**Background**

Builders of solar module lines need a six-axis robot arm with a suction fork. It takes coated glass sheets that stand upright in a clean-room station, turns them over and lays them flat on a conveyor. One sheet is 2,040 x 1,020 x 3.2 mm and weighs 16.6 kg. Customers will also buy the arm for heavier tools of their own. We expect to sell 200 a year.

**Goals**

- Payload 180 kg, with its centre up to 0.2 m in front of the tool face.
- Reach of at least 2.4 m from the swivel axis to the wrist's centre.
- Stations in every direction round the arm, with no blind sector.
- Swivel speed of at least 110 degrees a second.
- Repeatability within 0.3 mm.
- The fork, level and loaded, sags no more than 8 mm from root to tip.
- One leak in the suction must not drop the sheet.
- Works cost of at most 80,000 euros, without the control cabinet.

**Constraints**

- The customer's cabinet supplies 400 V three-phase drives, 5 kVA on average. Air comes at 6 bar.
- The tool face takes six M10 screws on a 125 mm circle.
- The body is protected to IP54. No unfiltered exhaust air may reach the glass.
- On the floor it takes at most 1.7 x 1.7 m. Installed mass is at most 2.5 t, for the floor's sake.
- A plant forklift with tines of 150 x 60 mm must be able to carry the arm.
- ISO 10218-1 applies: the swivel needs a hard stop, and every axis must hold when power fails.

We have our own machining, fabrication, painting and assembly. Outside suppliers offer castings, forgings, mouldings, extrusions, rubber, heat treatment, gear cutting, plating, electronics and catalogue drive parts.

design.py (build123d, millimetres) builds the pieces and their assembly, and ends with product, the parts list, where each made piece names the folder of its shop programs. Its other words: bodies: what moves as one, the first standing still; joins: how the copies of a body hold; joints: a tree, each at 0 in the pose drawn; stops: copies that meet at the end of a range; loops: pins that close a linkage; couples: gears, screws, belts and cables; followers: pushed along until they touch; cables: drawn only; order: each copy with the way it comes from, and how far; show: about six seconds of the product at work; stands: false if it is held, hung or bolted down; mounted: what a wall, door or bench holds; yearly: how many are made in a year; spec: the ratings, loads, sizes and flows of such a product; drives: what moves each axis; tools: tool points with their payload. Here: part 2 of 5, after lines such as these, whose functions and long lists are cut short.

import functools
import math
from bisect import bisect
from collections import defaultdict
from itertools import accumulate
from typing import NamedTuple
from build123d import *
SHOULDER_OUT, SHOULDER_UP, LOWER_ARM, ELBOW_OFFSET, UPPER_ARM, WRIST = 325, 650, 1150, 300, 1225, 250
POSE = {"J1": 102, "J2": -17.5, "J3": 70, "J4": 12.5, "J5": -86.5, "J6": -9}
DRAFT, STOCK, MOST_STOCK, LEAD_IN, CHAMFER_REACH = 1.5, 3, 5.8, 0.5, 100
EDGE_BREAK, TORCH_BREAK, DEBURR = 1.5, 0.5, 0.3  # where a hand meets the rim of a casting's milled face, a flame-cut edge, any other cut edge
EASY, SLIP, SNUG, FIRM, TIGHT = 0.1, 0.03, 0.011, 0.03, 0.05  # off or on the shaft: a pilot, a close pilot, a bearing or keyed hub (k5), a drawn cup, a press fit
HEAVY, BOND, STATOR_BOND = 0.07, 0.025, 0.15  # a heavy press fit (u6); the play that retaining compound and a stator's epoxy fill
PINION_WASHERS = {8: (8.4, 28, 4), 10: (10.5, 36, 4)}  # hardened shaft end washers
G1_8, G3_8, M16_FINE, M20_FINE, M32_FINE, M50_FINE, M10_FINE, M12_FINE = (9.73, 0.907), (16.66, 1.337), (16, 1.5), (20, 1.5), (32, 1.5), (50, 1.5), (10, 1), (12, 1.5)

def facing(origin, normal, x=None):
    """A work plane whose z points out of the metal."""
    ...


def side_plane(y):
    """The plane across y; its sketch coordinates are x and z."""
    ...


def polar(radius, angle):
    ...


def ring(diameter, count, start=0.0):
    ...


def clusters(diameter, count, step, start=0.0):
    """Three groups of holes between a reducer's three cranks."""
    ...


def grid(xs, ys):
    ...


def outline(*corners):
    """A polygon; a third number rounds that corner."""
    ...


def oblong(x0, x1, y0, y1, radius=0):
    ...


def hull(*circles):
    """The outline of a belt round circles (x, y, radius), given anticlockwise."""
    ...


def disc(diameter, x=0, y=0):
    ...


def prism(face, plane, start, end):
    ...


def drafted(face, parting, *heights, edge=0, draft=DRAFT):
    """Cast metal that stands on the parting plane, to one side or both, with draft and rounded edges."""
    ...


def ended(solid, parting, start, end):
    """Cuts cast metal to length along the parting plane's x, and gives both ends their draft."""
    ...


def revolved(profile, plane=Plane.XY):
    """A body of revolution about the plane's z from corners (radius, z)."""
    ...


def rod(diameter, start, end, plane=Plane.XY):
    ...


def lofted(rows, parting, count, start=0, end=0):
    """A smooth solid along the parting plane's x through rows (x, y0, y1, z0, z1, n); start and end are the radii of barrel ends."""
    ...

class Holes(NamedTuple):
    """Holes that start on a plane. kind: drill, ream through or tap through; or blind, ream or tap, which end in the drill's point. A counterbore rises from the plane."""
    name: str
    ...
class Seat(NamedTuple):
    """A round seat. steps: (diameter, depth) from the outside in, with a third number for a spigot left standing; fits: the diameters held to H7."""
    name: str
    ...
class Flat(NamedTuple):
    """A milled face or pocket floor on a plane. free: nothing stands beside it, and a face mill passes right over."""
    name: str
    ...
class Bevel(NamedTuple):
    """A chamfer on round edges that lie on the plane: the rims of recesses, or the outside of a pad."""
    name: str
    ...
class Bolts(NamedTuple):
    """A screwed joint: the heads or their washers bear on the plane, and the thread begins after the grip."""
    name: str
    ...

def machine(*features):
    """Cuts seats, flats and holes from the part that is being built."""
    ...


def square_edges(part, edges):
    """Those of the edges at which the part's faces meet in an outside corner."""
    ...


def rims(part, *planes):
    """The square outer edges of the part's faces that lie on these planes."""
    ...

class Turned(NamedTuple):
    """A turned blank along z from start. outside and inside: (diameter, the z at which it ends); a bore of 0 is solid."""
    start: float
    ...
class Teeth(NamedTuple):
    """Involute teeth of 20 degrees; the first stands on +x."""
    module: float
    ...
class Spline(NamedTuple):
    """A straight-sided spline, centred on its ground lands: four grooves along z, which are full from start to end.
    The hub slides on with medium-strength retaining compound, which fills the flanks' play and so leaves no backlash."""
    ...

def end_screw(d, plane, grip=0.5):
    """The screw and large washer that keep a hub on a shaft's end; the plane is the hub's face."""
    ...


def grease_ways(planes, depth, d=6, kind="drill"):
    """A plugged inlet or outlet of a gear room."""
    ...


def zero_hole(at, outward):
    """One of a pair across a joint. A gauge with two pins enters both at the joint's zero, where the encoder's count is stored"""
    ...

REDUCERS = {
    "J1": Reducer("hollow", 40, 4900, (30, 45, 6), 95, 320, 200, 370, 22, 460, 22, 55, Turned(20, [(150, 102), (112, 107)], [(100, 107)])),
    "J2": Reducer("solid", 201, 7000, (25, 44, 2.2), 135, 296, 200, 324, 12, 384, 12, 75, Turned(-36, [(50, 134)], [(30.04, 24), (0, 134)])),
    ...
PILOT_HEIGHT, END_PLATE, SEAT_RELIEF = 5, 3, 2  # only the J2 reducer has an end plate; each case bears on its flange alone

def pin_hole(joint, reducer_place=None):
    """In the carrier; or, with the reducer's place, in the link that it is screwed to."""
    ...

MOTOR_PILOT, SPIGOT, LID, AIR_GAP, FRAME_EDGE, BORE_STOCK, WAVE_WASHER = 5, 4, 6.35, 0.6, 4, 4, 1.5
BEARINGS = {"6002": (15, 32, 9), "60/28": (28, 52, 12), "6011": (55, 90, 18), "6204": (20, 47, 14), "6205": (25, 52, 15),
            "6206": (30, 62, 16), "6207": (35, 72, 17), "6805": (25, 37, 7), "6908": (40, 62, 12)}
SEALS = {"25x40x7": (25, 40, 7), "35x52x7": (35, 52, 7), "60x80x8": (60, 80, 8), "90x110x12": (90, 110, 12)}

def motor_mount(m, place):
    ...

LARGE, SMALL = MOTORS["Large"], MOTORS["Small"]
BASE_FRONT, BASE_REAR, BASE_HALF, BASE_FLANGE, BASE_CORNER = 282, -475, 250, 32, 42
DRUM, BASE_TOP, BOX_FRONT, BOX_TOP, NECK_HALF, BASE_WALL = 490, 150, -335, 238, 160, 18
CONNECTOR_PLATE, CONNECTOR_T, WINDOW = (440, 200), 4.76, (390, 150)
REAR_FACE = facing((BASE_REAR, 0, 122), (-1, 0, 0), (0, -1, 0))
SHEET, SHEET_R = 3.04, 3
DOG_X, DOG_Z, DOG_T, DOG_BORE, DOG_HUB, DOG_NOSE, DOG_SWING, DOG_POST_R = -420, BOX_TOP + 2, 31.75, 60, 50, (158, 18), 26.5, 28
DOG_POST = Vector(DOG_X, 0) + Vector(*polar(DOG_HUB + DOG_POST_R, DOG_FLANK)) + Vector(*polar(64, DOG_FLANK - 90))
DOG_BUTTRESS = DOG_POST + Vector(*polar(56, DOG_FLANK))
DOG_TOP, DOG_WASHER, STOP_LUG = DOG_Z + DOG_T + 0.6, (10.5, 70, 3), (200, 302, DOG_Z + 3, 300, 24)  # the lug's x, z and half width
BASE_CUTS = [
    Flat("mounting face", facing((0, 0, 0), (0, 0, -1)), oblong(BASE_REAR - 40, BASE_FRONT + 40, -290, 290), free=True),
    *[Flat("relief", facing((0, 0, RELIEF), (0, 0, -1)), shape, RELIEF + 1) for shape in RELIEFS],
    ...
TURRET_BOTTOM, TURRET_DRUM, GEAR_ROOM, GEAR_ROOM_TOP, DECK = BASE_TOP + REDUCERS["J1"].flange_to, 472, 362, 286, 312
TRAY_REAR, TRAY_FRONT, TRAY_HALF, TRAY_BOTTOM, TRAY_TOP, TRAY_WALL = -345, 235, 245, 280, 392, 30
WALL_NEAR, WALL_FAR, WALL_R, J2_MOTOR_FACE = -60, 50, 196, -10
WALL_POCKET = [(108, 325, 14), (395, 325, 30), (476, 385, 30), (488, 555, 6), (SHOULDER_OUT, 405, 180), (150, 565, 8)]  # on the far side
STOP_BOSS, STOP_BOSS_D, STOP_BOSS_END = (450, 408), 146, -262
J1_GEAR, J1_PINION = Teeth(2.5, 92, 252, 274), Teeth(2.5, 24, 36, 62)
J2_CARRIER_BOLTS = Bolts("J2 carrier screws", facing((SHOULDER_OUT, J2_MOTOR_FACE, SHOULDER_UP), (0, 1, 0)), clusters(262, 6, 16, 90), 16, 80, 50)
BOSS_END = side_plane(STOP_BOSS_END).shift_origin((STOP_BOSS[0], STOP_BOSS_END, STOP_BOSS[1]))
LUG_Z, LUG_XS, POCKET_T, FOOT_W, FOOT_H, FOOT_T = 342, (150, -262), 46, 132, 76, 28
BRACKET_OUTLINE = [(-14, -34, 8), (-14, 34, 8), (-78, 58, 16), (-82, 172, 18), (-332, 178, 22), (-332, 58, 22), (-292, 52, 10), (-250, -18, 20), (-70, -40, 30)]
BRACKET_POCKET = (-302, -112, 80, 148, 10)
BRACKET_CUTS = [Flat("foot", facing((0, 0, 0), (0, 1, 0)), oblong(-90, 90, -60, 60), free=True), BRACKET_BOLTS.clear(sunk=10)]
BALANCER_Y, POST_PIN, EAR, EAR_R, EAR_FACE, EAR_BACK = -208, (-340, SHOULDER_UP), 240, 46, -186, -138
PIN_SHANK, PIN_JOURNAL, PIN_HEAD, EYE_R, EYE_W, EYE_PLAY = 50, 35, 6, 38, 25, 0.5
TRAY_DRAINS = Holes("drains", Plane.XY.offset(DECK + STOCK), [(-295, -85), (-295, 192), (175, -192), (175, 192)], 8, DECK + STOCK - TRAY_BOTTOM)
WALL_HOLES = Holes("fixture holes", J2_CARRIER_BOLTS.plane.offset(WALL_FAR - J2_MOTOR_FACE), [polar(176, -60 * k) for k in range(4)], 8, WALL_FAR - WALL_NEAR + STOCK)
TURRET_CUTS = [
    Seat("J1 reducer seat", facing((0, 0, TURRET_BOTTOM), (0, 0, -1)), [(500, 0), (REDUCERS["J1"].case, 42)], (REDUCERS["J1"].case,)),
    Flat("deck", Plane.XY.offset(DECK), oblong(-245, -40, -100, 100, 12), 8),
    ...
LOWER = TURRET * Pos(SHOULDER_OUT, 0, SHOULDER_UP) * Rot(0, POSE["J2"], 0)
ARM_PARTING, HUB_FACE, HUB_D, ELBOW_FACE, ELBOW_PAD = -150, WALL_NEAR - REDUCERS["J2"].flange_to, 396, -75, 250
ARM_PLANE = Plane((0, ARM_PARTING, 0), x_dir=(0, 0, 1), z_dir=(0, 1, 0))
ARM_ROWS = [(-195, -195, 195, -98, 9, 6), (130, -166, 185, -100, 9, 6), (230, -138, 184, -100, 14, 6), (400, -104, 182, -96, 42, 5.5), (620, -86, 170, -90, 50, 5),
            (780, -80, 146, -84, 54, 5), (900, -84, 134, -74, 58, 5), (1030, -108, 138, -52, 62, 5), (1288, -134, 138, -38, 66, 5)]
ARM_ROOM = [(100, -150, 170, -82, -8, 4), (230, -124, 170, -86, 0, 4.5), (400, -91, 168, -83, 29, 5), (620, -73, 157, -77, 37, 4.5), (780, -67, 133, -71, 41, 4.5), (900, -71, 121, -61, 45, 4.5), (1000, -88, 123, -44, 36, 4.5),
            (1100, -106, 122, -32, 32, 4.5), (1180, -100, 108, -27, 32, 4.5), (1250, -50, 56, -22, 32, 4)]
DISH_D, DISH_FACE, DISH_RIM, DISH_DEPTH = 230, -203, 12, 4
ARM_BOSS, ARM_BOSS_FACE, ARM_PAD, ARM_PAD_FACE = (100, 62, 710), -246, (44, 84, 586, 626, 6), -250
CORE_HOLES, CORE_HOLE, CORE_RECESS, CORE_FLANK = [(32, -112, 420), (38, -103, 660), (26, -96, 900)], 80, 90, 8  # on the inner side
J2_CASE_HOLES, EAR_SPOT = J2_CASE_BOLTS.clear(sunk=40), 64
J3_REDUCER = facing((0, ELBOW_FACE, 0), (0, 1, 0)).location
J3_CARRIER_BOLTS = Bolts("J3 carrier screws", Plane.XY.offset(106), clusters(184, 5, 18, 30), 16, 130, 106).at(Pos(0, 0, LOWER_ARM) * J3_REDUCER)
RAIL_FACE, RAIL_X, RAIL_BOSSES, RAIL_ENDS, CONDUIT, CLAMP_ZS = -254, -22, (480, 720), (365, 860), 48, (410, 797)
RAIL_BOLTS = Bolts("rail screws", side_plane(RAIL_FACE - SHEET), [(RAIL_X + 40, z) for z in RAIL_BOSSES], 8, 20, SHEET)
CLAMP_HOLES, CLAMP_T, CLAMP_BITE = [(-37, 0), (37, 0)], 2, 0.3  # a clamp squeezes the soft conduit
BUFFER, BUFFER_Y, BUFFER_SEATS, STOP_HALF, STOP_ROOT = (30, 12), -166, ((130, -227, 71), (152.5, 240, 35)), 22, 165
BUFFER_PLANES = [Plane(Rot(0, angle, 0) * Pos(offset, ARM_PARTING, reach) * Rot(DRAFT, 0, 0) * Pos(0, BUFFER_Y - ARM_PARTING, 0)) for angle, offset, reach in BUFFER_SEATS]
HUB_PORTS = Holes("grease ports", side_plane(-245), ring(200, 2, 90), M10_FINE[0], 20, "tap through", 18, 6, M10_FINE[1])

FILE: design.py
ARM_CUTS = [
    Seat("J2 reducer seat", facing((0, HUB_FACE, 0), (0, 1, 0)), [(410, 0), (REDUCERS["J2"].case, REDUCERS["J2"].length + END_PLATE - REDUCERS["J2"].flange_to + SEAT_RELIEF)], (REDUCERS["J2"].case,)),
    Seat("J3 reducer seat", facing((0, ELBOW_FACE, LOWER_ARM), (0, 1, 0)), [(270, 0), (REDUCERS["J3"].pilot, PILOT_HEIGHT + 1)], (REDUCERS["J3"].pilot,)),
    *[Seat("core hole", facing(at, (0, 1, 0)), [(CORE_RECESS, 0), (CORE_HOLE, 22)], (CORE_HOLE,), 16) for at in CORE_HOLES],
    *[Seat("rail boss", side_plane(RAIL_FACE).shift_origin((x, RAIL_FACE, z)), [(46, 0)]) for x, z in RAIL_BOLTS.points],
    Seat("ear", side_plane(EAR_FACE).shift_origin((-EAR, EAR_FACE, 0)), [(EAR_SPOT, 0), (PIN_SHANK, HUB_FACE - EAR_FACE)], (PIN_SHANK,)),
    Seat("ear's back", facing((-EAR, EAR_BACK, 0), (0, 1, 0)), [(EAR_SPOT, 0)]),
    J2_CASE_HOLES, J3_CARRIER_BOLTS.tapped(), RAIL_BOLTS.tapped(), HUB_PORTS,
    *[Holes("buffer", plane, [(0, 0)], 8, 16, "tap") for plane in BUFFER_PLANES], pin_hole("J3", Pos(0, 0, LOWER_ARM) * J3_REDUCER),
    zero_hole((HUB_D / 2, -165, 0), (1, 0, 0)), zero_hole((-ELBOW_PAD / 2 - 2, ELBOW_FACE - 8, LOWER_ARM), (-1, 0, 0)),
]
ARM_BEVELS = [Bevel("hub's rim", facing((0, HUB_FACE, 0), (0, 1, 0)), [(0, 0)], HUB_D, outside=True),
              Bevel("elbow pad's rim", facing((0, ELBOW_FACE, LOWER_ARM), (0, 1, 0)), [(0, 0)], ELBOW_PAD + 1, outside=True),
              *[Bevel("core hole's recess", facing(at, (0, 1, 0)).offset(CORE_FLANK), [(0, 0)], CORE_RECESS, CORE_FLANK) for at in CORE_HOLES],
              *[Bevel("ear's spot face", facing((-EAR, y, 0), (0, way, 0)), [(0, 0)], EAR_SPOT, LEAD_IN) for y, way in ((HUB_FACE - 1, 1), (EAR_FACE - STOCK, -1))]]

# ---------------------------------------------------------------- Elbow housing and forearm: origin on J3, x along the forearm

UPPER = LOWER * Pos(0, 0, LOWER_ARM) * Rot(0, POSE["J3"], 0)
ROLL_AXIS = facing((0, 0, ELBOW_OFFSET), (1, 0, 0))  # its z is the x of the upper arm
RING_D, RING_NEAR, RING_FAR, J3_RECESS = 318, ELBOW_FACE + REDUCERS["J3"].flange_to, 85, 244
J3_MOTOR = facing((0, RING_FAR, 0), (0, -1, 0)).location
J3_CASE_BOLTS = Bolts("J3 case screws", facing((0, RING_NEAR + 86, 0), (0, 1, 0)), ring(275, 16, 11.25), 12, 110, 86, washers=True)
J3_CASE_HOLES = J3_CASE_BOLTS.clear(sunk=28)
J3_PORTS = Holes("grease ports", facing((0, RING_FAR, 0), (0, 1, 0)), ring(212, 2, 90), M10_FINE[0], 27, "tap through", fine=M10_FINE[1])
MOTOR_FACE, GEARBOX_REAR, GEARBOX_FRONT, GEARBOX_TOP = 140, 160, 300, 444
GEARBOX_PLANE = Plane((0, 0, ELBOW_OFFSET), x_dir=(1, 0, 0), z_dir=(0, -1, 0))
GEARBOX_ROWS = [(GEARBOX_REAR - 2 * STOCK, -140, 140, -145, 145, 5), (215, -140, 140, -145, 145, 4.6), (262, -134, 134, -137, 137, 3), (GEARBOX_FRONT + 2 * STOCK, -122, 122, -122, 122, 2)]
GEARBOX_ROOM = [(-112, -108, 42), (112, -108, 42), (112, -5, 30), (44, 112, 30), (-44, 112, 30), (-112, -5, 30)]
GEARBOX_ROOM_END = 242
SIDE_BOSS, SIDE_BOSS_FACE = (34, 250, 184), -124  # for the user's equipment: diameter, x, z
BELLY_FACE = RING_FAR - 6
BELLY = [(20, -142, 14), (222, -52, 70), (292, 105, 150), (292, 215, 14), (180, 215, 14), (150, 146, 30), (20, 142, 14)]
BELLY_POCKET = [(162, -50, 8), (206, -30, 50), (272, 112, 30), (272, 150, 10), (165, 150, 10), (150, 128, 10), (106, 126, 4), (165, 47, 100)]  # on the far side
# The wrist motors' spur stages: module, gear teeth, pinion teeth, x of the gear's rear face, direction to the motor
STAGES = {"J4": (2, 62, 28, 212, -138), "J5": (2, 50, 40, 189, -42), "J6": (2, 42, 30, 166, 90)}
GEAR_WIDTH = 18
STAGE_CENTRES = {j: polar(m * (gear + pinion) / 2, way) for j, (m, gear, pinion, _, way) in STAGES.items()}
WRIST_MOTORS = {j: ROLL_AXIS.location * Pos(*centre, MOTOR_FACE) for j, centre in STAGE_CENTRES.items()}
MOTOR_PLATE = (-146, 146, -129, 140, 58)
PLATE_BOLTS = Bolts("motor plate screws", facing((MOTOR_FACE + 9, 0, ELBOW_OFFSET), (-1, 0, 0), (0, -1, 0)),
                    [(s * x, y) for x, y in ((66, -118), (129, -42), (112, 72), (80, 112)) for s in (1, -1)], 8, 25, 11)
PLATE_DOWELS = [(-122, 30), (122, 42)]
FOREARM_BOLTS = Bolts("forearm screws", ROLL_AXIS.offset(GEARBOX_FRONT + 22), ring(220, 12, 15), 10, 45, 22, washers=True)
FOREARM_SPIGOT, FOREARM_JOINT = 150, ROLL_AXIS.offset(GEARBOX_FRONT).location
# Four of these screws' holes go on into the gear room, to bolt the casting down; the screws' thread lock seals them
ELBOW_HOLES = Holes("fixture holes", ROLL_AXIS.offset(GEARBOX_FRONT), [FOREARM_BOLTS.points[k] for k in (6, 7, 10, 11)], 8, GEARBOX_FRONT - GEARBOX_ROOM_END)
BOX_X, BOX_Y, BOX_H, BOX_T, BOX_R, BOX_LIP = (-15, 355), (-460, 250), 186, 2.28, 2, 24
BOX_PLATE, BOX_PLATE_T = (40, 300, -425, 205, 10), 6.35  # stiffens the box's floor
BOX_FLOOR = GEARBOX_TOP + BOX_T + BOX_PLATE_T
BOX_BOLTS = Bolts("box screws", Plane.XY.offset(BOX_FLOOR), grid((186, 258), (-52, 52)), 8, 25, BOX_T + BOX_PLATE_T)

EQUIPMENT_TAP = Holes("equipment boss", side_plane(SIDE_BOSS_FACE), [SIDE_BOSS[1:]], 8, 14, "tap")
ELBOW_CUTS = [
    Seat("J3 reducer seat", side_plane(RING_NEAR), [(RING_D + 12, 0), (REDUCERS["J3"].case, 77)], (REDUCERS["J3"].case,)),
    Seat("J3 motor seat", facing((0, RING_FAR, 0), (0, 1, 0)), [(J3_RECESS, 0), (LARGE.pilot, MOTOR_PILOT + 1), (60, 34)], (LARGE.pilot,)),
    Flat("motor plate face", facing((GEARBOX_REAR, 0, ELBOW_OFFSET), (-1, 0, 0), (0, -1, 0)), oblong(-160, 160, -131, 160, 12)),
    Seat("bearing seat", facing((GEARBOX_ROOM_END, 0, ELBOW_OFFSET), (-1, 0, 0)), [(110, 2), (BEARINGS["6011"][1], 28)], (BEARINGS["6011"][1],), 4),
    Seat("forearm seat", ROLL_AXIS.offset(GEARBOX_FRONT), [(262, 0), (FOREARM_SPIGOT, 7), (82, 31)], (FOREARM_SPIGOT,)),
    Flat("box pad", Plane.XY.offset(GEARBOX_TOP), oblong(140, 300, -100, 100), free=True),
    J3_CASE_HOLES, motor_mount(LARGE, J3_MOTOR).tapped(through=27), PLATE_BOLTS.tapped(), FOREARM_BOLTS.tapped(), BOX_BOLTS.tapped(),
    Holes("dowel holes", PLATE_BOLTS.plane.offset(-PLATE_BOLTS.grip), PLATE_DOWELS, 8, 13, "ream"), J3_PORTS, zero_hole((-RING_D / 2, -10, 0), (-1, 0, 0)),
    pin_hole("forearm", FOREARM_JOINT), EQUIPMENT_TAP,
]
RING_BACK = facing((0, RING_FAR + STOCK, 0), (0, 1, 0))
ELBOW_BEVELS = [Bevel("motor's recess", RING_BACK, [(0, 0)], J3_RECESS, LEAD_IN), Bevel("counterbores", RING_BACK, J3_CASE_HOLES.points, J3_CASE_HOLES.counterbore, LEAD_IN)]
ELBOW_SINKS = [Bevel(h.name, h.plane, h.points, h.d, LEAD_IN) for h in (J3_PORTS, EQUIPMENT_TAP)]

GUARD_REAR, GUARD_Z, GUARD_HALF = -235, (148, 165, 272, 338), MOTOR_PLATE[1]
GUARD_OUTLINE = [(GUARD_REAR, GUARD_Z[0]), (-100, GUARD_Z[0], 10), (-80, GUARD_Z[1], 10), (GEARBOX_REAR, GUARD_Z[1]), (GEARBOX_REAR, GUARD_Z[3]), (-150, GUARD_Z[3], 10), (-205, GUARD_Z[2], 10),
                 (GUARD_REAR, GUARD_Z[2])]
GUARD_WINDOWS = [(-100, -20, 255, 315, 10), (45, 118, 190, 250, 10)]
GUARD_ENTRY = (-221, -148, 162, 250, 20)
GUARD_BOLTS = [Bolts("guard screws", facing((MOTOR_FACE + 10, s * (GUARD_HALF + SHEET), ELBOW_OFFSET), (0, s, 0)), [(0, s * 60), (0, -s * 15)], 6, 16, SHEET) for s in (-1, 1)]
GUARD_LIP = 46
STAY_BOLTS = Bolts("stay screws", facing((GUARD_REAR + 30, GUARD_HALF + SHEET, 215), (0, 1, 0)), [(0, -30), (0, 30)], 5, 8, SHEET)
# The conduit's last clamp hangs from the guard, near the elbow's axis, so that the bow below it takes up the whole of J3
TOP_FACE, TOP_T, TOP_R, TOP_RAMP, TOP_SIDES, TOP_END = -208, 4.76, 5, (110, 154), (-146, -92), 240
TOP_OUTLINE = [(-78, 0, 8), (-14, 26, 8), (-12, 68, 8), (-38, 102, 6), (TOP_SIDES[1], 102, 3), (TOP_SIDES[1], TOP_END, 6), (TOP_SIDES[0], TOP_END, 6), (TOP_SIDES[0], 56, 10)]
TOP_BOLTS = Bolts("bracket screws", side_plane(-GUARD_HALF - SHEET - TOP_T), [(sum(TOP_SIDES) / 2, z) for z in (180, 226)], 5, 10, TOP_T)
TOP_CLAMP = side_plane(TOP_FACE - TOP_T).location * Pos(-68, 57) * Rot(0, 0, 37)
UPPER_SPLITTER = facing((GUARD_REAR + SHEET, 25, 208), (1, 0, 0)).location
GEARBOX_PORTS = [(-80, 24), (80, 24)]
MOTOR_PLATE_CUTS = [
    *[Seat("motor pilot", facing(place.position, (-1, 0, 0)), [(104, 0), (SMALL.pilot, GEARBOX_REAR - MOTOR_FACE)], (SMALL.pilot,), 1) for place in WRIST_MOTORS.values()],
    PLATE_BOLTS.clear(sunk=9), *[motor_mount(SMALL, place).tapped(through=GEARBOX_REAR - MOTOR_FACE) for place in WRIST_MOTORS.values()],
    Holes("dowel holes", PLATE_BOLTS.plane.offset(9), PLATE_DOWELS, 8, GEARBOX_REAR - MOTOR_FACE, "ream through"), *[bolts.tapped() for bolts in GUARD_BOLTS],
    Holes("grease ports", PLATE_BOLTS.plane.offset(9), GEARBOX_PORTS, M10_FINE[0], GEARBOX_REAR - MOTOR_FACE, "tap through", fine=M10_FINE[1]),
]

J4_FACE, BARREL, FOREARM_FLANGE, FOREARM_NECK = 985, 202, 244, 189
BARREL_END = J4_FACE - REDUCERS["J4"].flange_to
FOREARM_SKIN = [(97, GEARBOX_FRONT), (95, 326), (92, 365, 200), (80, 470, 300), (75, 535, 300), (72, 828, 25), (BARREL / 2, 858, 20)]
FOREARM_ROOM = [(62, 340, 20), (78, 365, 20), (68, 470, 0), (63, 535, 0), (61, 835, 20), (78, 868, 20)]
J4_CASE_BOLTS = Bolts("J4 case screws", ROLL_AXIS.offset(J4_FACE - REDUCERS["J4"].flange_from), ring(183, 16, 11.25), 8, 45, 25)
J4_PORTS = [facing((BARREL_END - 38, 0, ELBOW_OFFSET + s * BARREL / 2), (0, 0, s)) for s in (1, -1)]
# A bonded bulkhead shuts the J4 reducer's grease in from behind; its lip seal runs on the reducer's input sleeve
BULKHEAD_D, BULKHEAD_REAR, J4_SEAL_AT = 162, 882, 886
BULKHEAD_FRONT = J4_SEAL_AT + SEALS["60x80x8"][2]
J4_BULKHEAD = Turned(BULKHEAD_REAR, [(BULKHEAD_D - EASY, BULKHEAD_FRONT)], [(64, J4_SEAL_AT), (SEALS["60x80x8"][1], BULKHEAD_FRONT)])
FOREARM_CUTS = [
    Seat("spigot", facing((GEARBOX_FRONT - 6, 0, ELBOW_OFFSET), (-1, 0, 0)), [(180, 0), (262, 6, FOREARM_SPIGOT - EASY)]),
    Seat("J4 reducer seat", ROLL_AXIS.offset(BARREL_END), [(222, 0), (REDUCERS["J4"].case, 50), (BULKHEAD_D, BARREL_END - BULKHEAD_REAR)], (REDUCERS["J4"].case,)),
    Flat("screw face", FOREARM_BOLTS.plane, disc(262) - disc(FOREARM_NECK)), FOREARM_BOLTS.clear()._replace(d=12), J4_CASE_BOLTS.tapped(),
    *grease_ways(J4_PORTS, 19), zero_hole((BARREL_END - 12, 0, ELBOW_OFFSET + BARREL / 2), (0, 0, 1)), pin_hole("forearm").within(FOREARM_JOINT.inverse()),
]
TIE_AT, TIE_R, TIE_TURN, LINE = 550, 74.85, 105, 20

# ---------------------------------------------------------------- Wrist: origin where J4, J5 and J6 meet

ROLL = UPPER * Pos(UPPER_ARM, 0, ELBOW_OFFSET) * Rot(POSE["J4"], 0, 0)
BEND = ROLL * Rot(0, POSE["J5"], 0)
FLANGE = BEND * Rot(POSE["J6"], 0, 0)
FORWARD = facing((0, 0, 0), (1, 0, 0))
WRIST_REAR, HEAD_D, HEAD_HALF, NECK_D, WRIST_FLANGE = J4_FACE - UPPER_ARM, 150, 56, 99, 164
J4_REDUCER = facing((WRIST_REAR, 0, 0), (-1, 0, 0)).location
J4_CARRIER_BOLTS = Bolts("J4 carrier screws", Plane.XY.offset(70), clusters(122, 4, 22, 90), 10, 90, 70).at(J4_REDUCER)
J5_REDUCER = facing((0, HEAD_HALF, 0), (0, 1, 0)).location
J5_CARRIER_BOLTS = Bolts("J5 carrier screws", Plane.XY.offset(70), clusters(122, 4, 22, 60), 10, 90, 70).at(J5_REDUCER)
# Mitre gears: module, teeth, face width, web and hub's end from the apex, hub, spline, the wall that closes the spline's end
MITRES = {"Large": (4, 20, 14, 40, 62, 44, 28, 3), "Small": (2.5, 20, 10, 18, 36, 30, 15, 0)}
TUBE_SEAT, PLUG_FACE, SHIM = BEARINGS["60/28"][1] + BOND, 70, 2
TUBE_BEARING_X = -MITRES["Large"][4] - SHIM - BEARINGS["60/28"][2]
HEAD_PORTS = [facing((0, 0, s * HEAD_D / 2), (0, 0, s)) for s in (1, -1)]
# The J6 shaft's mitre gear thrusts through a needle thrust bearing, the J5 tube's gear and its ball bearing onto the wrist body's shoulder.
# A spacer and the plug's bearing shut that stack in from the front; a puller screws into the plug's grease port
NEEDLES, THRUST, NOSE_BEARING_X, PLUG_SEAT = (15, 21, 16), (15, 28, 4), 30, 48
GEAR_SPACER = Turned(-MITRES["Small"][3], [(18, NOSE_BEARING_X)], [(15.1, NOSE_BEARING_X)], 0.3)
WRIST_PLUG = Turned(NOSE_BEARING_X, [(42, PLUG_SEAT), (58 + HEAVY, PLUG_FACE)], [(BEARINGS["6002"][1], NOSE_BEARING_X + BEARINGS["6002"][2] + 0.3), (0, PLUG_FACE)])
PLUG_RECESS = Holes("room for the end screw", facing((0, 0, WRIST_PLUG.inside[0][1]), (0, 0, -1)), [(0, 0)], 24, 9, "blind")
PLUG_PORT = Holes("grease port", Plane.XY.offset(PLUG_FACE), [(0, 0)], M10_FINE[0], 18, "tap through", fine=M10_FINE[1])
WRIST_CUTS = [
    Seat("J4 reducer seat", Plane(J4_REDUCER), [(184, 0), (REDUCERS["J4"].pilot, PILOT_HEIGHT + 1)], (REDUCERS["J4"].pilot,)),
    Seat("J5 reducer seat", Plane(J5_REDUCER), [(170, 0), (REDUCERS["J5"].pilot, 8)], (REDUCERS["J5"].pilot,)),
    Seat("seal seat", side_plane(-HEAD_HALF), [(170, 0), (SEALS["60x80x8"][1], SEALS["60x80x8"][2]), (63, 14)], (SEALS["60x80x8"][1],)),
    Seat("plug and bearing seats", FORWARD.offset(PLUG_FACE), [(140, 0), (58, PLUG_FACE - PLUG_SEAT), (55, PLUG_FACE - 20), (TUBE_SEAT, PLUG_FACE - TUBE_BEARING_X)], (58, TUBE_SEAT)),
    J4_CARRIER_BOLTS.tapped(), J5_CARRIER_BOLTS.tapped(), *grease_ways(HEAD_PORTS, 32), pin_hole("J4", J4_REDUCER), pin_hole("J5", J5_REDUCER),
    zero_hole((WRIST_REAR + 14, 0, WRIST_FLANGE / 2), (0, 0, 1)), zero_hole((0, -40, -HEAD_D / 2), (0, 0, -1)),
]

FORK_GAP, NEAR_CHEEK, FAR_CHEEK, NEAR_R, FAR_R, NOSE_D, LAY_X, LAY_R = 60, -112, HEAD_HALF + REDUCERS["J5"].flange_from, 84, 103, 170, 115, 81
FLANGE_T = 22
J6_REDUCER = facing((WRIST - FLANGE_T, 0, 0), (-1, 0, 0)).location
NOSE_END = WRIST - FLANGE_T - REDUCERS["J6"].flange_to
NECK_CLEAR, SPUR_FLOOR, SPUR_ROOM_R, COVER_T = 52, -80, 63, 14
J5_COVER, J5_RECESS = Turned(0, [(200, 30)], chamfer=1), 22
J5_COVER_AT = J5_REDUCER * Pos(0, 0, REDUCERS["J5"].flange_to)
J5_CASE_BOLTS = Bolts("J5 case screws", Plane.XY.offset(REDUCERS["J5"].flange_to + 20), ring(183, 16, 11.25), 8, 60, 42).at(J5_REDUCER)
J6_CASE_BOLTS = Bolts("J6 case screws", FORWARD.offset(WRIST - FLANGE_T - REDUCERS["J6"].flange_from), ring(147, 16, 11.25), 6, 35, 20)
# Bearing cartridges of the J6 cross shaft and lay shaft: z runs from the gears' apex toward the near side
CARTRIDGE = Turned(38, [(60, -SPUR_FLOOR), (86, 6 - SPUR_FLOOR)], [(BEARINGS["6002"][1], 47), (27, 77), (BEARINGS["6002"][1], 6 - SPUR_FLOOR)])
CARTRIDGES = [side_plane(0).location * Pos(x, 0) for x in (0, LAY_X)]
CARTRIDGE_BOLTS = Bolts("cartridge screws", Plane.XY.offset(CARTRIDGE.end), ring(73, 4, 45), 5, 16, 6)
CROSS_SHAFT = Turned(18.5, [(15 + SNUG, 47), (19, 77), (15 + SNUG, 102.5)])
WRIST_SPUR = Teeth(2.5, 46, 93, 109)
CROSS_SPLINES = [Spline(15, CROSS_SHAFT.start, 34), Spline(15, 88, CROSS_SHAFT.end)]
CROSS_BOLTS = [end_screw(6, facing((0, 0, CROSS_SHAFT.start - 0.5), (0, 0, -1))), end_screw(6, Plane.XY.offset(CROSS_SHAFT.end + 0.5))]
# On the J5 and J6 reducers' inputs
INPUT_SPLINES = {"J5": Spline(28, REDUCERS["J5"].input.start, 3), "J6": Spline(15, 79, REDUCERS["J6"].input.end)}
INPUT_BOLTS = {"J5": end_screw(8, facing((0, 0, MITRES["Large"][3] - HEAD_HALF), (0, 0, -1)), MITRES["Large"][7] + 0.5), "J6": end_screw(6, Plane.XY.offset(REDUCERS["J6"].input.end + 0.5))}
CHEEK = [(0, 0, NEAR_R), (LAY_X, 0, LAY_R), (-16, 46, 62)]
COVER_POINTS = [(-20, 94), polar(72, 165), polar(72, 225), polar(72, 280), *[(LAY_X + x, z) for x, z in (polar(70, a) for a in (-85, -30, 30, 85))]]
COVER_BOLTS = Bolts("cover screws", side_plane(NEAR_CHEEK - 8), COVER_POINTS, 5, 20, 8)
# Grease ports: at both ends of the spur gears' room; behind the J6 reducer and in its side; and beyond the J5 reducer
COVER_PORTS = Holes("grease ports", side_plane(NEAR_CHEEK - COVER_T), [(-45, 0), (LAY_X + 45, 0)], M10_FINE[0], COVER_T, "tap through", fine=M10_FINE[1])
NOSE_PORTS = [facing((150, 0, NOSE_D / 2 + 2), (0, 0, 1)), facing((178, 0, -NOSE_D / 2 - 1), (0, 0, -1))]
J5_PORT = Holes("grease port", Plane.XY.offset(J5_COVER.end), [(0, 0)], M10_FINE[0], J5_COVER.end - J5_RECESS, "tap through", fine=M10_FINE[1])
BEND_CUTS = [
    Seat("J5 reducer seat", facing((0, FAR_CHEEK, 0), (0, 1, 0)), [(216, 0), (REDUCERS["J5"].case, FAR_CHEEK - FORK_GAP + 1)], (REDUCERS["J5"].case,)),
    Flat("cover face", side_plane(NEAR_CHEEK), oblong(-120, 220, -120, 120), free=True),
    Flat("gear room", side_plane(SPUR_FLOOR), hull((0, 0, SPUR_ROOM_R), (LAY_X, 0, SPUR_ROOM_R)), 34),
    *[Seat("cartridge seat", side_plane(SPUR_FLOOR).shift_origin((x, SPUR_FLOOR, 0)), [(70, 0), (60, depth)], (60,), 1) for x, depth in ((0, 21), (LAY_X, 70))],
    Seat("J6 reducer seat", FORWARD.offset(NOSE_END), [(200, 0), (REDUCERS["J6"].case, 40), (60, NOSE_END - LAY_X - 8)], (REDUCERS["J6"].case,)),
    J5_CASE_BOLTS.tapped(), J6_CASE_BOLTS.tapped(), COVER_BOLTS.tapped(), *[CARTRIDGE_BOLTS.at(place).tapped() for place in CARTRIDGES],
    *grease_ways(NOSE_PORTS[:1], 59), *grease_ways(NOSE_PORTS[1:], 21), zero_hole((0, -72, -NEAR_R - 2), (0, 0, -1)), zero_hole((NOSE_END - 12, 0, NOSE_D / 2 + 1), (0, 0, 1)),
]

TOOL_FACE = FORWARD.offset(WRIST).location
TOOL_FLANGE = Turned(-FLANGE_T, [(180, 0)], [(63, 0)], 1)
J6_CARRIER_BOLTS = Bolts("J6 carrier screws", Plane.XY.offset(-13), ring(90, 6), 12, 30, FLANGE_T - 13)
DISC_T, TOOL_WASHER = 16, (10.5, 25, 4)  # DIN 7349: it spreads a screw's 27 kN to 70 MPa on the adapter's disc, which welding has softened
TOOL_BOLTS = Bolts("tool screws", Plane.XY.offset(DISC_T + TOOL_WASHER[2]), ring(125, 6, 30), 10, 35, DISC_T + TOOL_WASHER[2])
TOOL_DOWELS = ring(125, 2)
FLANGE_CUTS = [J6_CARRIER_BOLTS.clear(sunk=13), Holes("tool threads", Plane.XY, TOOL_BOLTS.points + ring(92, 6, 30), 10, FLANGE_T, "tap through"),
               Holes("dowel holes", Plane.XY, TOOL_DOWELS, 10, FLANGE_T, "ream through"),
               pin_hole("J6", TOOL_FACE.inverse() * J6_REDUCER), zero_hole((0, TOOL_FLANGE.outside[0][0] / 2, -FLANGE_T / 2), (0, 1, 0))]

# The three wrist shafts, one inside the other; z is the x of the upper arm
# stock diameter, wall, ends, ground diameter, where the grinding stops (the J6 shaft is ground all along), splines
J4_ENDS, J5_ENDS, J6_ENDS = (228, J4_FACE - 51), (198, UPPER_ARM - sum(MITRES["Large"][3::4]) - 0.5), (170, UPPER_ARM + NOSE_BEARING_X + BEARINGS["6002"][2])
SHAFTS = {
    "J4": (38.1, 3.18, J4_ENDS, 38, (280, J4_FACE - 110), [Spline(38, J4_ENDS[0], 273), Spline(38, J4_FACE - 104, J4_ENDS[1])]),
    "J5": (28.575, 4.76, J5_ENDS, 28 + SNUG, (233, UPPER_ARM + TUBE_BEARING_X - 4), [Spline(28, J5_ENDS[0], 227), Spline(28, UPPER_ARM - 59, J5_ENDS[1])]),
    "J6": (15.875, 0, J6_ENDS, 15, None, [Spline(15, J6_ENDS[0], 198), Spline(15, UPPER_ARM - 34, J6_ENDS[1])]),
}
J6_END_BOLTS = [end_screw(6, facing((0, 0, J6_ENDS[0]), (0, 0, -1)), 0), end_screw(6, Plane.XY.offset(J6_ENDS[1]), 0)]

# The J6 shaft runs in two needle bearings inside the J5 tube, which keep it from whirling below 5000 rpm; the tube is stiff enough alone
NEEDLE_DEPTH = 140
NEEDLE_STARTS = (J5_ENDS[0] + NEEDLE_DEPTH + 1, J5_ENDS[1] - NEEDLES[2] - 0.5)
NEEDLE_SEATS = [Holes("way to the rear seat", facing((0, 0, J5_ENDS[0]), (0, 0, -1)), [(0, 0)], NEEDLES[1] + 2 * LEAD_IN, NEEDLE_DEPTH, "blind"),
                Holes("rear needle seat", facing((0, 0, J5_ENDS[0]), (0, 0, -1)), [(0, 0)], NEEDLES[1], NEEDLE_DEPTH + NEEDLES[2] + 2, "ream"),
                Holes("front needle seat", Plane.XY.offset(J5_ENDS[1]), [(0, 0)], NEEDLES[1], NEEDLES[2] + 2, "ream")]
# A slim cone on each end finds splines, bearings and seal lips blind; the tubes' mouths are chamfered
NOSE_CONE, MOUTHS = (1, 3), {"J4": [SHAFTS["J4"][0] - 2 * SHAFTS["J4"][1]] * 2, "J5": [seat.d for seat in NEEDLE_SEATS[::2]], "J6": []}


# Spur gears and pinions: blank, teeth, key or spline
def stage_gear(joint, hub, bores):
    module, count, _, rear, _ = STAGES[joint]
    teeth = Teeth(module, count, rear, rear + GEAR_WIDTH)
    return Turned(rear, [(teeth.tip, teeth.end), *hub], bores), teeth, SHAFTS[joint][5][0]


def pinion_blank(m, hub, teeth):
    """Its washer lies in a recess; or on a collar, where the teeth end before the shaft does."""
    room, sunk = PINION_WASHERS[m.nose_screw[1]][1] + 2, teeth.end > m.pinion_seat
    return Turned(8, [(hub, teeth.start), (teeth.tip, teeth.end), *[(room + 4, m.pinion_seat)] * (not sunk)], [(m.nose, m.pinion_seat), *[(room, teeth.end)] * sunk], 0.3)


def stage_pinion(joint):
    module, _, count, rear, _ = STAGES[joint]
    teeth = Teeth(module, count, rear - MOTOR_FACE - 1, rear - MOTOR_FACE + GEAR_WIDTH + 1)
    return pinion_blank(SMALL, 40, teeth), teeth, SMALL.nose_key

GEARS = {
    "J1 centre gear": (Turned(J1_GEAR.start, [(J1_GEAR.tip, J1_GEAR.end)], [(112, J1_GEAR.end)]), J1_GEAR, None),
    "J1 pinion": (pinion_blank(LARGE, 46, J1_PINION), J1_PINION, LARGE.nose_key),
    "J4 gear": stage_gear("J4", [(64, 251), (55 + SNUG, 272)], [(62 - SNUG, 226), (56, 228), (Spline(38).bore, 272)]),
    "J5 gear": stage_gear("J5", [(46, 213), (40 + SNUG, 226)], [(37 - SNUG, 197), (33, 198), (Spline(28).bore, 226)]),
    "J6 gear": stage_gear("J6", [(28, 189), (25 + SNUG, 197)], [(22, J6_ENDS[0]), (Spline(15).bore, 197)]),
    **{f"{joint} pinion": stage_pinion(joint) for joint in STAGES},
    "Wrist spur gear": (Turned(86, [(20, 87), (30, WRIST_SPUR.start), (WRIST_SPUR.tip, WRIST_SPUR.end)], [(16, 88), (Spline(15).bore, CROSS_SHAFT.end + 0.5), (22, WRIST_SPUR.end)]),
                        WRIST_SPUR, CROSS_SPLINES[1]),
}

# ---------------------------------------------------------------- Fork: origin at the wrist centre, x toward the glass, z along the tines

WEDGE = 30
FORK = FLANGE * Rot(0, WEDGE, 0)
ADAPTER_DISC = Turned(-6, [(63 - SLIP, 0), (180, DISC_T)], [(40, DISC_T)], 1)
ADAPTER_TUBE, ADAPTER_WALL, ADAPTER_PAD, ADAPTER_PAD_T = 165.1, 6.35, (340, 256), 15.88
BEAM_BACK, BEAM_DEPTH, BEAM_BOTTOM, BEAM_HEIGHT, BEAM_HALF, BEAM_WALL = 322, 76.2, 76, 254, 438, 9.53
BEAM_FRONT, BEAM_MIDDLE, PAD_MIDDLE = BEAM_BACK + BEAM_DEPTH, BEAM_BOTTOM + BEAM_HEIGHT / 2, 196
ADAPTER_REACH = (BEAM_BACK - ADAPTER_PAD_T) / math.cos(math.radians(WEDGE)) - WRIST
BEAM_BOLTS = Bolts("beam screws", facing((BEAM_BACK - ADAPTER_PAD_T, 0, BEAM_MIDDLE), (-1, 0, 0)), grid((-155, 155), (-85, -28, 28, 85)), 8, 25, ADAPTER_PAD_T)
CAP_BOLTS = [Bolts("end cap screws", facing((BEAM_BACK + BEAM_DEPTH / 2, s * (BEAM_HALF + SHEET), BEAM_MIDDLE), (0, s, 0)), grid((-33.3, 33.3), (-100, 100)), 4, 12, SHEET, "Button screw") for s in (-1, 1)]
TINE, TINE_WALL, TINE_LENGTH, TINE_PITCH, TINE_PLUG_T = 50.8, 2, 2196, 262, 6.35  # a thin wall, for the inertia that the wrist allows
DUCT, DUCT_X, DUCT_RIB = 9, 13.4, 16  # a tine's vacuum duct, in a rib behind its front wall
TINE_YS = [TINE_PITCH * (k - 1.5) for k in range(4)]
TINES = [Pos(BEAM_FRONT + TINE / 2, y, BEAM_BOTTOM) for y in TINE_YS]
FIRST_PAD, PAD_PITCH, PAD_COUNT, TINE_PORT = 474, 187, 10, 290
TINE_FRONT = facing((TINE / 2, 0, 0), (1, 0, 0))
PAD_POINTS = [(0, FIRST_PAD + PAD_PITCH * k) for k in range(PAD_COUNT)]
DUCT_ENDS = [facing((DUCT_X, 0, z), (0, 0, way)) for z, way in ((0, -1), (TINE_LENGTH, 1))]
TINE_CUTS = [Holes("pad threads", TINE_FRONT, PAD_POINTS, M10_FINE[0], 13, "tap", fine=M10_FINE[1]),
             Holes("vacuum port", TINE_FRONT, [(0, TINE_PORT)], G1_8[0], 8, "tap", fine=G1_8[1]),
             *[Holes("duct plug", end, [(0, 0)], M10_FINE[0], 10, "tap", fine=M10_FINE[1]) for end in DUCT_ENDS]]
CLAMP_W, CLAMP_TOP, CLAMP_GAP, CLAMP_PLAY = 76.2, 6.35, 0.6, 0.2
ROOT_BOLTS = Bolts("root clamp screws", TINE_FRONT.offset(CLAMP_TOP), grid((-31.8, 31.8), (40, BEAM_HEIGHT - 40)), 6, 70, TINE + CLAMP_TOP)
PAD_HOLDER = Turned(-8, [(M10_FINE[0], -1.5), (8.4, 0), (44, 28)], [(4, 28)])
CUP_THREAD = Holes("cup thread, G1/8", Plane.XY.offset(PAD_HOLDER.end), [(0, 0)], G1_8[0], 10, "tap", fine=G1_8[1])
HOLDER_HOLES = Holes("lightening holes", facing((0, 0, 0), (0, 0, -1)), ring(28, 6), 12, 22, "blind")  # the tine covers them
CUP_D, CUP_HEX, CUP_HEIGHT = 50, 5, 16
GLASS, GLASS_BOTTOM, GLASS_X = (1020, 2040, 3.2), 436, BEAM_FRONT + TINE + PAD_HOLDER.end + CUP_HEX + CUP_HEIGHT
BEAM_UNDERSIDE = facing((BEAM_BACK + BEAM_DEPTH / 2, 0, BEAM_BOTTOM), (0, 0, -1))
LINE_ENTRY, TERMINAL_T, TERMINAL_REACH, TERMINAL_H = (0, 285), 0.8, 12, 16
EARTH_BOLT = Bolts("earth screw", BEAM_UNDERSIDE.offset(TERMINAL_T), [(0, 238)], 6, 10, TERMINAL_T, "Button screw", False)
BEAM_FACE, TUBE_HOLES = facing((BEAM_FRONT, 0, BEAM_MIDDLE), (1, 0, 0)), [(y, -25) for y in (-285, -20, 20, 285)]
LINE_CLIP, CLIP_W = facing((BEAM_BACK, -418, 94), (-1, 0, 0)).location, 20
CLIP_BOLTS = Bolts("clip screws", Plane.XY.offset(CLAMP_T), [(22, 0)], 6, 10, CLAMP_T, "Button screw", False)
BEAM_CUTS = [
    BEAM_BOLTS.tapped(through=BEAM_WALL), *[ROOT_BOLTS.at(place).tapped(through=BEAM_WALL) for place in TINES], *[bolts.tapped() for bolts in CAP_BOLTS],
    Holes("line gland", BEAM_UNDERSIDE, [LINE_ENTRY], M32_FINE[0], BEAM_WALL, "tap through", fine=M32_FINE[1]),
    EARTH_BOLT.tapped(through=BEAM_WALL), Holes("tube glands", BEAM_FACE, TUBE_HOLES, M12_FINE[0], BEAM_WALL, "tap through", fine=M12_FINE[1]),
    CLIP_BOLTS.at(LINE_CLIP).tapped(through=BEAM_WALL),
]

# Equipment box
BOX_FRONT_FACE = facing((BOX_X[1], 0, GEARBOX_TOP), (1, 0, 0))
BOX_REAR_FACE = facing((BOX_X[0], 0, GEARBOX_TOP), (-1, 0, 0), (0, -1, 0))
BOX_LINE, BOX_VENTS, BOX_INLET = (-325, 98), [(-45, 55), (100, 50)], (-150, 60)
FILTER, FILTER_SHANK, LIP_GAP, LIP_SEAL, END_SEAL = (36, 80), 12, 1.5, 2.2, 3  # the seals are foam, drawn free
LID_POINTS = grid((BOX_X[0] + 13, BOX_X[1] - 13), (BOX_Y[0] + 60, BOX_Y[1] - 60))
LID_BOLTS = Bolts("lid screws", Plane.XY.offset(GEARBOX_TOP + BOX_H), LID_POINTS, 4, 10, BOX_T + LIP_GAP, "Button screw")
EJECTOR, EJECTORS = (120, 26, 80), [Pos(120, -380 + 45 * k, BOX_FLOOR) for k in range(4)]
IO_MODULE, IO_AT = (120, 70, 45), Pos(120, 150, BOX_FLOOR)
UNIT_BOLTS = Bolts("unit screws", facing((0, 0, -BOX_BOLTS.grip), (0, 0, -1)), [(-45, 0), (45, 0)], 4, 16, BOX_BOLTS.grip, "Button screw")


# ---------------------------------------------------------------- Castings

@functools.cache
def base_skin():
    floor = Plane.XY.offset(-STOCK)
    plan = [(BASE_REAR - 1, -BASE_HALF, 6), (BASE_FRONT - BASE_CORNER, -BASE_HALF, 15), (BASE_FRONT, BASE_CORNER - BASE_HALF, 15)]
    with BuildPart() as skin:
        add(drafted(outline(*plan, *[(x, -y, r) for x, y, r in plan[::-1]]), floor, BASE_FLANGE + STOCK, edge=4))
        add(revolved([(0, 20), (DRUM / 2 + 3, 20), (DRUM / 2 + 3, BASE_FLANGE + 1), (DRUM / 2, BASE_FLANGE + 8, 6), (DRUM / 2 - 3, 118, 8), (DRUM / 2 - 9, 126, 8),
                      (DRUM / 2 - 10, BASE_TOP - 2, 6), (166, BASE_TOP - 2), (162, BASE_TOP + STOCK), (0, BASE_TOP + STOCK)]))
        add(drafted(oblong(BASE_REAR + 60, -120, -NECK_HALF, NECK_HALF, 14), floor, BASE_TOP - 2, edge=10))
        add(drafted(oblong(BASE_REAR + 60, -258, 2 - NECK_HALF, NECK_HALF - 2, 24), floor, BOX_TOP - 2, edge=14))
        add(drafted(oblong(BASE_REAR - MOST_STOCK, BOX_FRONT, 3 - BASE_HALF, BASE_HALF - 3, 16), floor, BOX_TOP + STOCK, edge=10, draft=1))
        add([drafted(disc(d, DOG_X), Plane.XY.offset(BOX_TOP - 2), top + STOCK - BOX_TOP + 2, edge=2) for d, top in ((2 * DOG_HUB - 12, DOG_Z), (DOG_BORE + 2 * STOCK + 2, DOG_TOP))])
        for side in (1, -1):
            post = hull(*[(at.X, side * at.Y, DOG_POST_R + 0.05) for at in (DOG_POST, DOG_BUTTRESS)])
            add(drafted(post, Plane.XY.offset(BOX_TOP - 1), DOG_TOP - BOX_TOP + 1, edge=4, draft=1))
    return skin.part


@functools.cache
def base_room():
    """The hollow under the reducer, the cable way and the connector box; it is open below and behind."""
    inner = DRUM / 2 - 24
    with BuildPart() as room:
        add(revolved([(0, -50), (inner, -50), (inner - 4, 126, 16), (170, 126, 10), (160, BASE_TOP - 50 - STOCK, 6), (41, BASE_TOP - 50 - STOCK), (41, 200), (0, 200)]))
        add(prism(oblong(-400, -150, 20 - NECK_HALF, NECK_HALF - 20, 12), Plane.XY, -50, 124))
        add(prism(oblong(BASE_REAR + BASE_WALL, BOX_FRONT - 20, 28 - BASE_HALF, BASE_HALF - 28, 12), Plane.XY, -50, BOX_TOP - BASE_WALL))
        add(prism(oblong(-400, -280, 22 - NECK_HALF, NECK_HALF - 22, 12), Plane.XY, 0, BOX_TOP - BASE_WALL - 4))
        add(prism(oblong(-WINDOW[0] / 2, WINDOW[0] / 2, -WINDOW[1] / 2, WINDOW[1] / 2, 20), REAR_FACE, -30, 50))
    return room.part


def make_base():
    with BuildPart() as base:
        add(base_skin())
        add(base_room(), mode=Mode.SUBTRACT)
        machine(*BASE_CUTS)
    return base.part


@functools.cache
def turret_wall():
    """The wall that carries the J2 reducer, and the boss on which the lower arm's buffers land."""
    parting = side_plane(0)
    with BuildPart() as wall:
        add(drafted(hull((SHOULDER_OUT, SHOULDER_UP, WALL_R), (92, 312, 22), (385, 316, 30), (472, 390, 32)), parting, STOCK - WALL_NEAR, -WALL_FAR, edge=10))
        add(drafted(disc(STOP_BOSS_D, *STOP_BOSS), parting, STOCK - STOP_BOSS_END, edge=5, draft=1))
    return wall.part


@functools.cache
def turret_skin():
    parting, bottom = side_plane(0), TURRET_BOTTOM - MOST_STOCK
    with BuildPart() as skin:
        drum = revolved([(0, bottom), (TURRET_DRUM / 2, bottom), (TURRET_DRUM / 2, 244, 8), (TURRET_DRUM / 2 - 24, 262, 10), (TURRET_DRUM / 2 - 24, 300), (0, 300)])
        add(ended(drum, facing((0, 0, 0), (0, 1, 0), (0, 0, 1)), bottom, DECK))
        add(drafted(oblong(TRAY_REAR, TRAY_FRONT, TRAY_BOTTOM, TRAY_TOP, 20), parting, TRAY_HALF + STOCK, -TRAY_HALF - STOCK, edge=10, draft=1))
        add(drafted(hull((200, 336, 53), (STOP_BOSS[0] - 8, STOP_BOSS[1] - 10, 56)), parting, TRAY_HALF - 6, -30, edge=14, draft=1))
        add(turret_wall())
        add(drafted(oblong(*STOP_LUG[:4], 8), parting, STOP_LUG[4], -STOP_LUG[4], edge=8))
    return skin.part


@functools.cache
def turret_rooms():
    """The trough round the J1 motor with the pocket under J2, the J1 gear room, the hollow of the boss, and the J2 motor's recess."""
    inner = TRAY_HALF - TRAY_WALL
    with BuildPart() as trough:
        add(Solid.make_box(TRAY_FRONT - TRAY_REAR - 42, 2 * inner, 130, Plane((TRAY_REAR + 22, -inner, DECK + STOCK))))
        fillet(trough.edges(), 10)
        add(prism(outline((170, DECK + 8), (250, DECK + 8, 40), (372, 356, 12), (372, 470), (170, 470)), side_plane(0), 40, inner - 2))
        add(turret_wall(), mode=Mode.SUBTRACT)
        add(prism(outline(*WALL_POCKET), side_plane(0), -WALL_FAR - 40, -WALL_NEAR - 28))
    gear_room = revolved([(0, 150), (GEAR_ROOM / 2, 150), (GEAR_ROOM / 2, GEAR_ROOM_TOP, 3), (0, GEAR_ROOM_TOP)])
    hollow = revolved([(0, -200), (47, -200, 20), (47, 70), (0, 70)], BOSS_END)
    recess = revolved([(0, STOCK), (158, STOCK, 5), (163, 73), (0, 73)], J2_CARRIER_BOLTS.plane)
    return trough.part, gear_room, hollow, recess


def make_turret():
    with BuildPart() as turret:
        add(turret_skin())
        for room in turret_rooms():
            add(room, mode=Mode.SUBTRACT)
        machine(*TURRET_CUTS, TRAY_DRAINS, WALL_HOLES)
    return turret.part


@functools.cache
def forklift_bracket_skin():
    parting = Plane((0, 0, 0), x_dir=(0, 1, 0), z_dir=(1, 0, 0))
    with BuildPart() as skin:
        add(drafted(outline(*BRACKET_OUTLINE), parting, POCKET_T / 2, -POCKET_T / 2, edge=5, draft=2))
        add(drafted(oblong(-FOOT_T - 1, STOCK + 1, -FOOT_H / 2, FOOT_H / 2, 10), parting, FOOT_W / 2, -FOOT_W / 2, edge=6))
        y0, y1, z0, z1, r = BRACKET_POCKET
        for way in (1, -1):
            add(drafted(oblong(y0 - 1, y1 + 1, z0 - 1, z1 + 1, r + 1), parting.offset(way * POCKET_T / 2), -way * POCKET_T / 2, draft=2.5), mode=Mode.SUBTRACT)
    return skin.part


def make_forklift_bracket():
    with BuildPart() as bracket:
        add(forklift_bracket_skin())
        machine(*BRACKET_CUTS)
    return bracket.part


@functools.cache
def lower_arm_skin():
    parting = side_plane(ARM_PARTING)
    with BuildPart() as skin:
        add(lofted(ARM_ROWS, ARM_PLANE, 44, start=-ARM_ROWS[0][0], end=ARM_ROWS[-1][0] - LOWER_ARM))
        add(drafted(disc(HUB_D), parting, 46, ARM_PARTING - HUB_FACE - STOCK, edge=4), clean=False)
        add(drafted(disc(ELBOW_PAD + 4, 0, LOWER_ARM), parting.offset(-20), ARM_PARTING + 20 - ELBOW_FACE - STOCK, edge=3), clean=False)
        add([drafted(disc(38, x, z), parting.offset(66), ARM_PARTING - 66 - RAIL_FACE + STOCK, edge=3, draft=4) for x, z in RAIL_BOLTS.points], clean=False)
        add(drafted(disc(DISH_D, 0, LOWER_ARM), parting.offset(20), ARM_PARTING - 20 - DISH_FACE, edge=3, draft=4), clean=False)
        add(drafted(disc(DISH_D - 2 * DISH_RIM, 0, LOWER_ARM), side_plane(DISH_FACE - 1), -DISH_DEPTH - 1, draft=45), mode=Mode.SUBTRACT, clean=False)
        add([drafted(shape, parting.offset(78), ARM_PARTING - 78 - face, edge=3, draft=4) for shape, face in ((disc(*ARM_BOSS), ARM_BOSS_FACE), (oblong(*ARM_PAD), ARM_PAD_FACE))], clean=False)
        add(drafted(hull((-150, 0, 84), (-EAR, 0, EAR_R)), parting, ARM_PARTING - EAR_FACE + STOCK, ARM_PARTING - HUB_FACE + 1, edge=4), clean=False)
        for angle, offset, reach in BUFFER_SEATS:
            tip, root = offset + math.copysign(STOP_HALF, offset), math.copysign(STOP_ROOT, offset)
            nose = outline((root, reach, 6), (tip, reach, 6), (tip, reach - 34, 20), (root, reach - 130, 6))
            add(drafted(nose.rotate(Axis.Z, -angle), parting, 35, -12, edge=3), clean=False)
    return skin.part


@functools.cache
def lower_arm_rooms():
    """The hollow of the beam, with the three holes through which its core is held, and the cup over the J2 reducer."""
    with BuildPart() as room:
        add(lofted(ARM_ROOM, ARM_PLANE, 24))
        add(rod(HUB_D, 0, 300, side_plane(0)), mode=Mode.SUBTRACT, clean=False)
        add([drafted(disc(CORE_HOLE - 2 * STOCK + 2), facing(at, (0, 1, 0)).offset(-45), 95) for at in CORE_HOLES], clean=False)
    return room.part, revolved([(0, -92), (154, -92, 16), (159, -15), (157, 50), (0, 50)], facing((0, HUB_FACE, 0), (0, 1, 0)))


def mouths(part, holes):
    """The edges where counterbores open into a cast skin."""
    def is_mouth(edge):
        at = holes.plane.to_local_coords(edge.position_at(0.5))
        return edge.geom_type == GeomType.BSPLINE and at.Z > 0 and any(abs(math.dist((at.X, at.Y), p) - holes.counterbore / 2) < 0.01 for p in holes.points)

    return part.edges().filter_by(is_mouth)


def make_lower_arm():
    with BuildPart() as arm:
        add(lower_arm_skin(), clean=False)
        add(list(lower_arm_rooms()), mode=Mode.SUBTRACT, clean=False)
        machine(*ARM_CUTS, *ARM_BEVELS)
        chamfer(mouths(arm.part, J2_CASE_HOLES) + mouths(arm.part, HUB_PORTS), DEBURR)
    return arm.part


def gearbox_skin():
    return lofted(GEARBOX_ROWS, GEARBOX_PLANE, 10)


@functools.cache
def elbow_skin():
    parting = side_plane(0)
    with BuildPart() as skin:
        add(ended(gearbox_skin(), parting, GEARBOX_ROWS[0][0] + 1, GEARBOX_ROWS[-1][0] - 1))
        fillet(skin.edges().filter_by(GeomType.BSPLINE).group_by(Axis.X, tol_digits=1)[0], 2)
        add(drafted(disc(RING_D), parting, STOCK - RING_NEAR, -RING_FAR - STOCK, edge=6), clean=False)
        add(drafted(outline(*BELLY), parting, -RING_NEAR - 3, -BELLY_FACE, edge=10), clean=False)
        add(drafted(oblong(170, 274, 400, GEARBOX_TOP + STOCK + 2, 8), parting, 68, -68, edge=5), clean=False)
        add(drafted(disc(*SIDE_BOSS), parting, -SIDE_BOSS_FACE, edge=3, draft=1), clean=False)
        add(drafted(outline(*BELLY_POCKET), side_plane(BELLY_FACE), BELLY_FACE - 2), mode=Mode.SUBTRACT, clean=False)
    return skin.part


@functools.cache
def elbow_rooms():
    """The wrist gears' room with the way to the forearm, and the room of the J3 reducer."""
    with BuildPart() as gears:
        add(prism(outline(*GEARBOX_ROOM), ROLL_AXIS, GEARBOX_REAR - 50, GEARBOX_ROOM_END))
        add(prism(oblong(-112, 112, -108, 112, 42), ROLL_AXIS, GEARBOX_REAR + 32, GEARBOX_ROOM_END))
        add(rod(76, GEARBOX_ROOM_END, GEARBOX_FRONT + 50, ROLL_AXIS))
        add(revolved([(62, GEARBOX_ROOM_END - 1), (100, GEARBOX_ROOM_END - 1), (98, 276, 8), (64, 276, 8)], ROLL_AXIS))
    reducer = revolved([(0, 70), (122, 70), (122, -83, 4), (27, -83), (27, -160), (0, -160)], side_plane(RING_NEAR))
    return gears.part, reducer


def make_elbow_housing():
    with BuildPart() as housing:
        add(elbow_skin(), clean=False)
        add(list(elbow_rooms()), mode=Mode.SUBTRACT, clean=False)
        machine(*ELBOW_CUTS, ELBOW_HOLES, *ELBOW_BEVELS, *ELBOW_SINKS)
        pocket = square_edges(housing.part, housing.edges().filter_by(Plane.XZ).filter_by_position(Axis.Y, BELLY_FACE - 0.01, BELLY_FACE + 0.01).filter_by(lambda edge: not edge.is_closed))
        chamfer(pocket + rims(housing.part, ROLL_AXIS.offset(GEARBOX_REAR)), DEBURR)
    return housing.part


@functools.cache
def forearm_skin():
    parting, rear, front = Plane.XY.offset(ELBOW_OFFSET), GEARBOX_FRONT - 6 - STOCK - 1, BARREL_END + STOCK + 1
    with BuildPart() as skin:
        add(ended(revolved([(0, rear), (79, rear), (79, GEARBOX_FRONT), *FOREARM_SKIN, (BARREL / 2, front), (0, front)], ROLL_AXIS), parting, rear, front))
        add(ended(rod(FOREARM_FLANGE, rear, front, ROLL_AXIS), parting, GEARBOX_FRONT - STOCK - 2, GEARBOX_FRONT + FOREARM_BOLTS.grip + STOCK + 1))
    return skin.part


@functools.cache
def forearm_room():
    return revolved([(0, GEARBOX_FRONT - 70), (62, GEARBOX_FRONT - 70), *FOREARM_ROOM, (78, BARREL_END + 70), (0, BARREL_END + 70)], ROLL_AXIS)


def make_forearm():
    with BuildPart() as forearm:
        add(forearm_skin())
        add(forearm_room(), mode=Mode.SUBTRACT)
        machine(*FOREARM_CUTS)
        chamfer(rims(forearm.part, FOREARM_BOLTS.plane, ROLL_AXIS.offset(BARREL_END)), DEBURR)
    return forearm.part


@functools.cache
def wrist_body_skin():
    with BuildPart() as skin:
        rear = WRIST_REAR - STOCK - 1
        neck = revolved([(0, rear), (WRIST_FLANGE / 2, rear), (WRIST_FLANGE / 2, WRIST_REAR + 48, 25), (NECK_D / 2, WRIST_REAR + 85, 30), (NECK_D / 2, -40), (0, -40)], FORWARD)
        add(ended(neck, side_plane(0), rear, 0))
        add(drafted(disc(HEAD_D), side_plane(0), HEAD_HALF + STOCK, -HEAD_HALF - STOCK, edge=3, draft=1))
    return skin.part


@functools.cache
def wrist_body_room():
    """The bevel gears' room, open to both sides, to the front and along the neck."""
    with BuildPart() as room:
        add(revolved([(0, -100), (45.5, -100), (45.5, 44, 3), (28, 44), (28, 100), (0, 100)], side_plane(0)))
        add(revolved([(0, WRIST_REAR - 50), (28, WRIST_REAR - 50), (28, -110, 10), (20, -90, 10), (20, -50, 3), (44.8, -46, 3), (44.8, -8), (25, -8), (25, 120), (0, 120)], FORWARD))
    return room.part


def make_wrist_body():
    with BuildPart() as wrist:
        add(wrist_body_skin())
        add(wrist_body_room(), mode=Mode.SUBTRACT)
        machine(*WRIST_CUTS)
    return wrist.part


@functools.cache
def bend_housing_skin():
    parting = side_plane(0)
    with BuildPart() as skin:
        add(drafted(hull(*[(x, z, r + STOCK) for x, z, r in CHEEK]), parting, STOCK - NEAR_CHEEK, edge=2))
        add(drafted(hull((0, 0, FAR_R + 2), (LAY_X + 8, 0, LAY_R - 14)), parting, -FAR_CHEEK - STOCK, edge=5))
        add(revolved([(0, 120), (NOSE_D / 2 - 12, 122), (NOSE_D / 2 + 2, 140, 15), (NOSE_D / 2, NOSE_END + STOCK - 1), (0, NOSE_END + STOCK + 2)], FORWARD))
        add(drafted(hull(*[(x, 0, SPUR_ROOM_R - STOCK) for x in (0, LAY_X)]), side_plane(NEAR_CHEEK - STOCK), NEAR_CHEEK - SPUR_FLOOR), mode=Mode.SUBTRACT)
    return skin.part
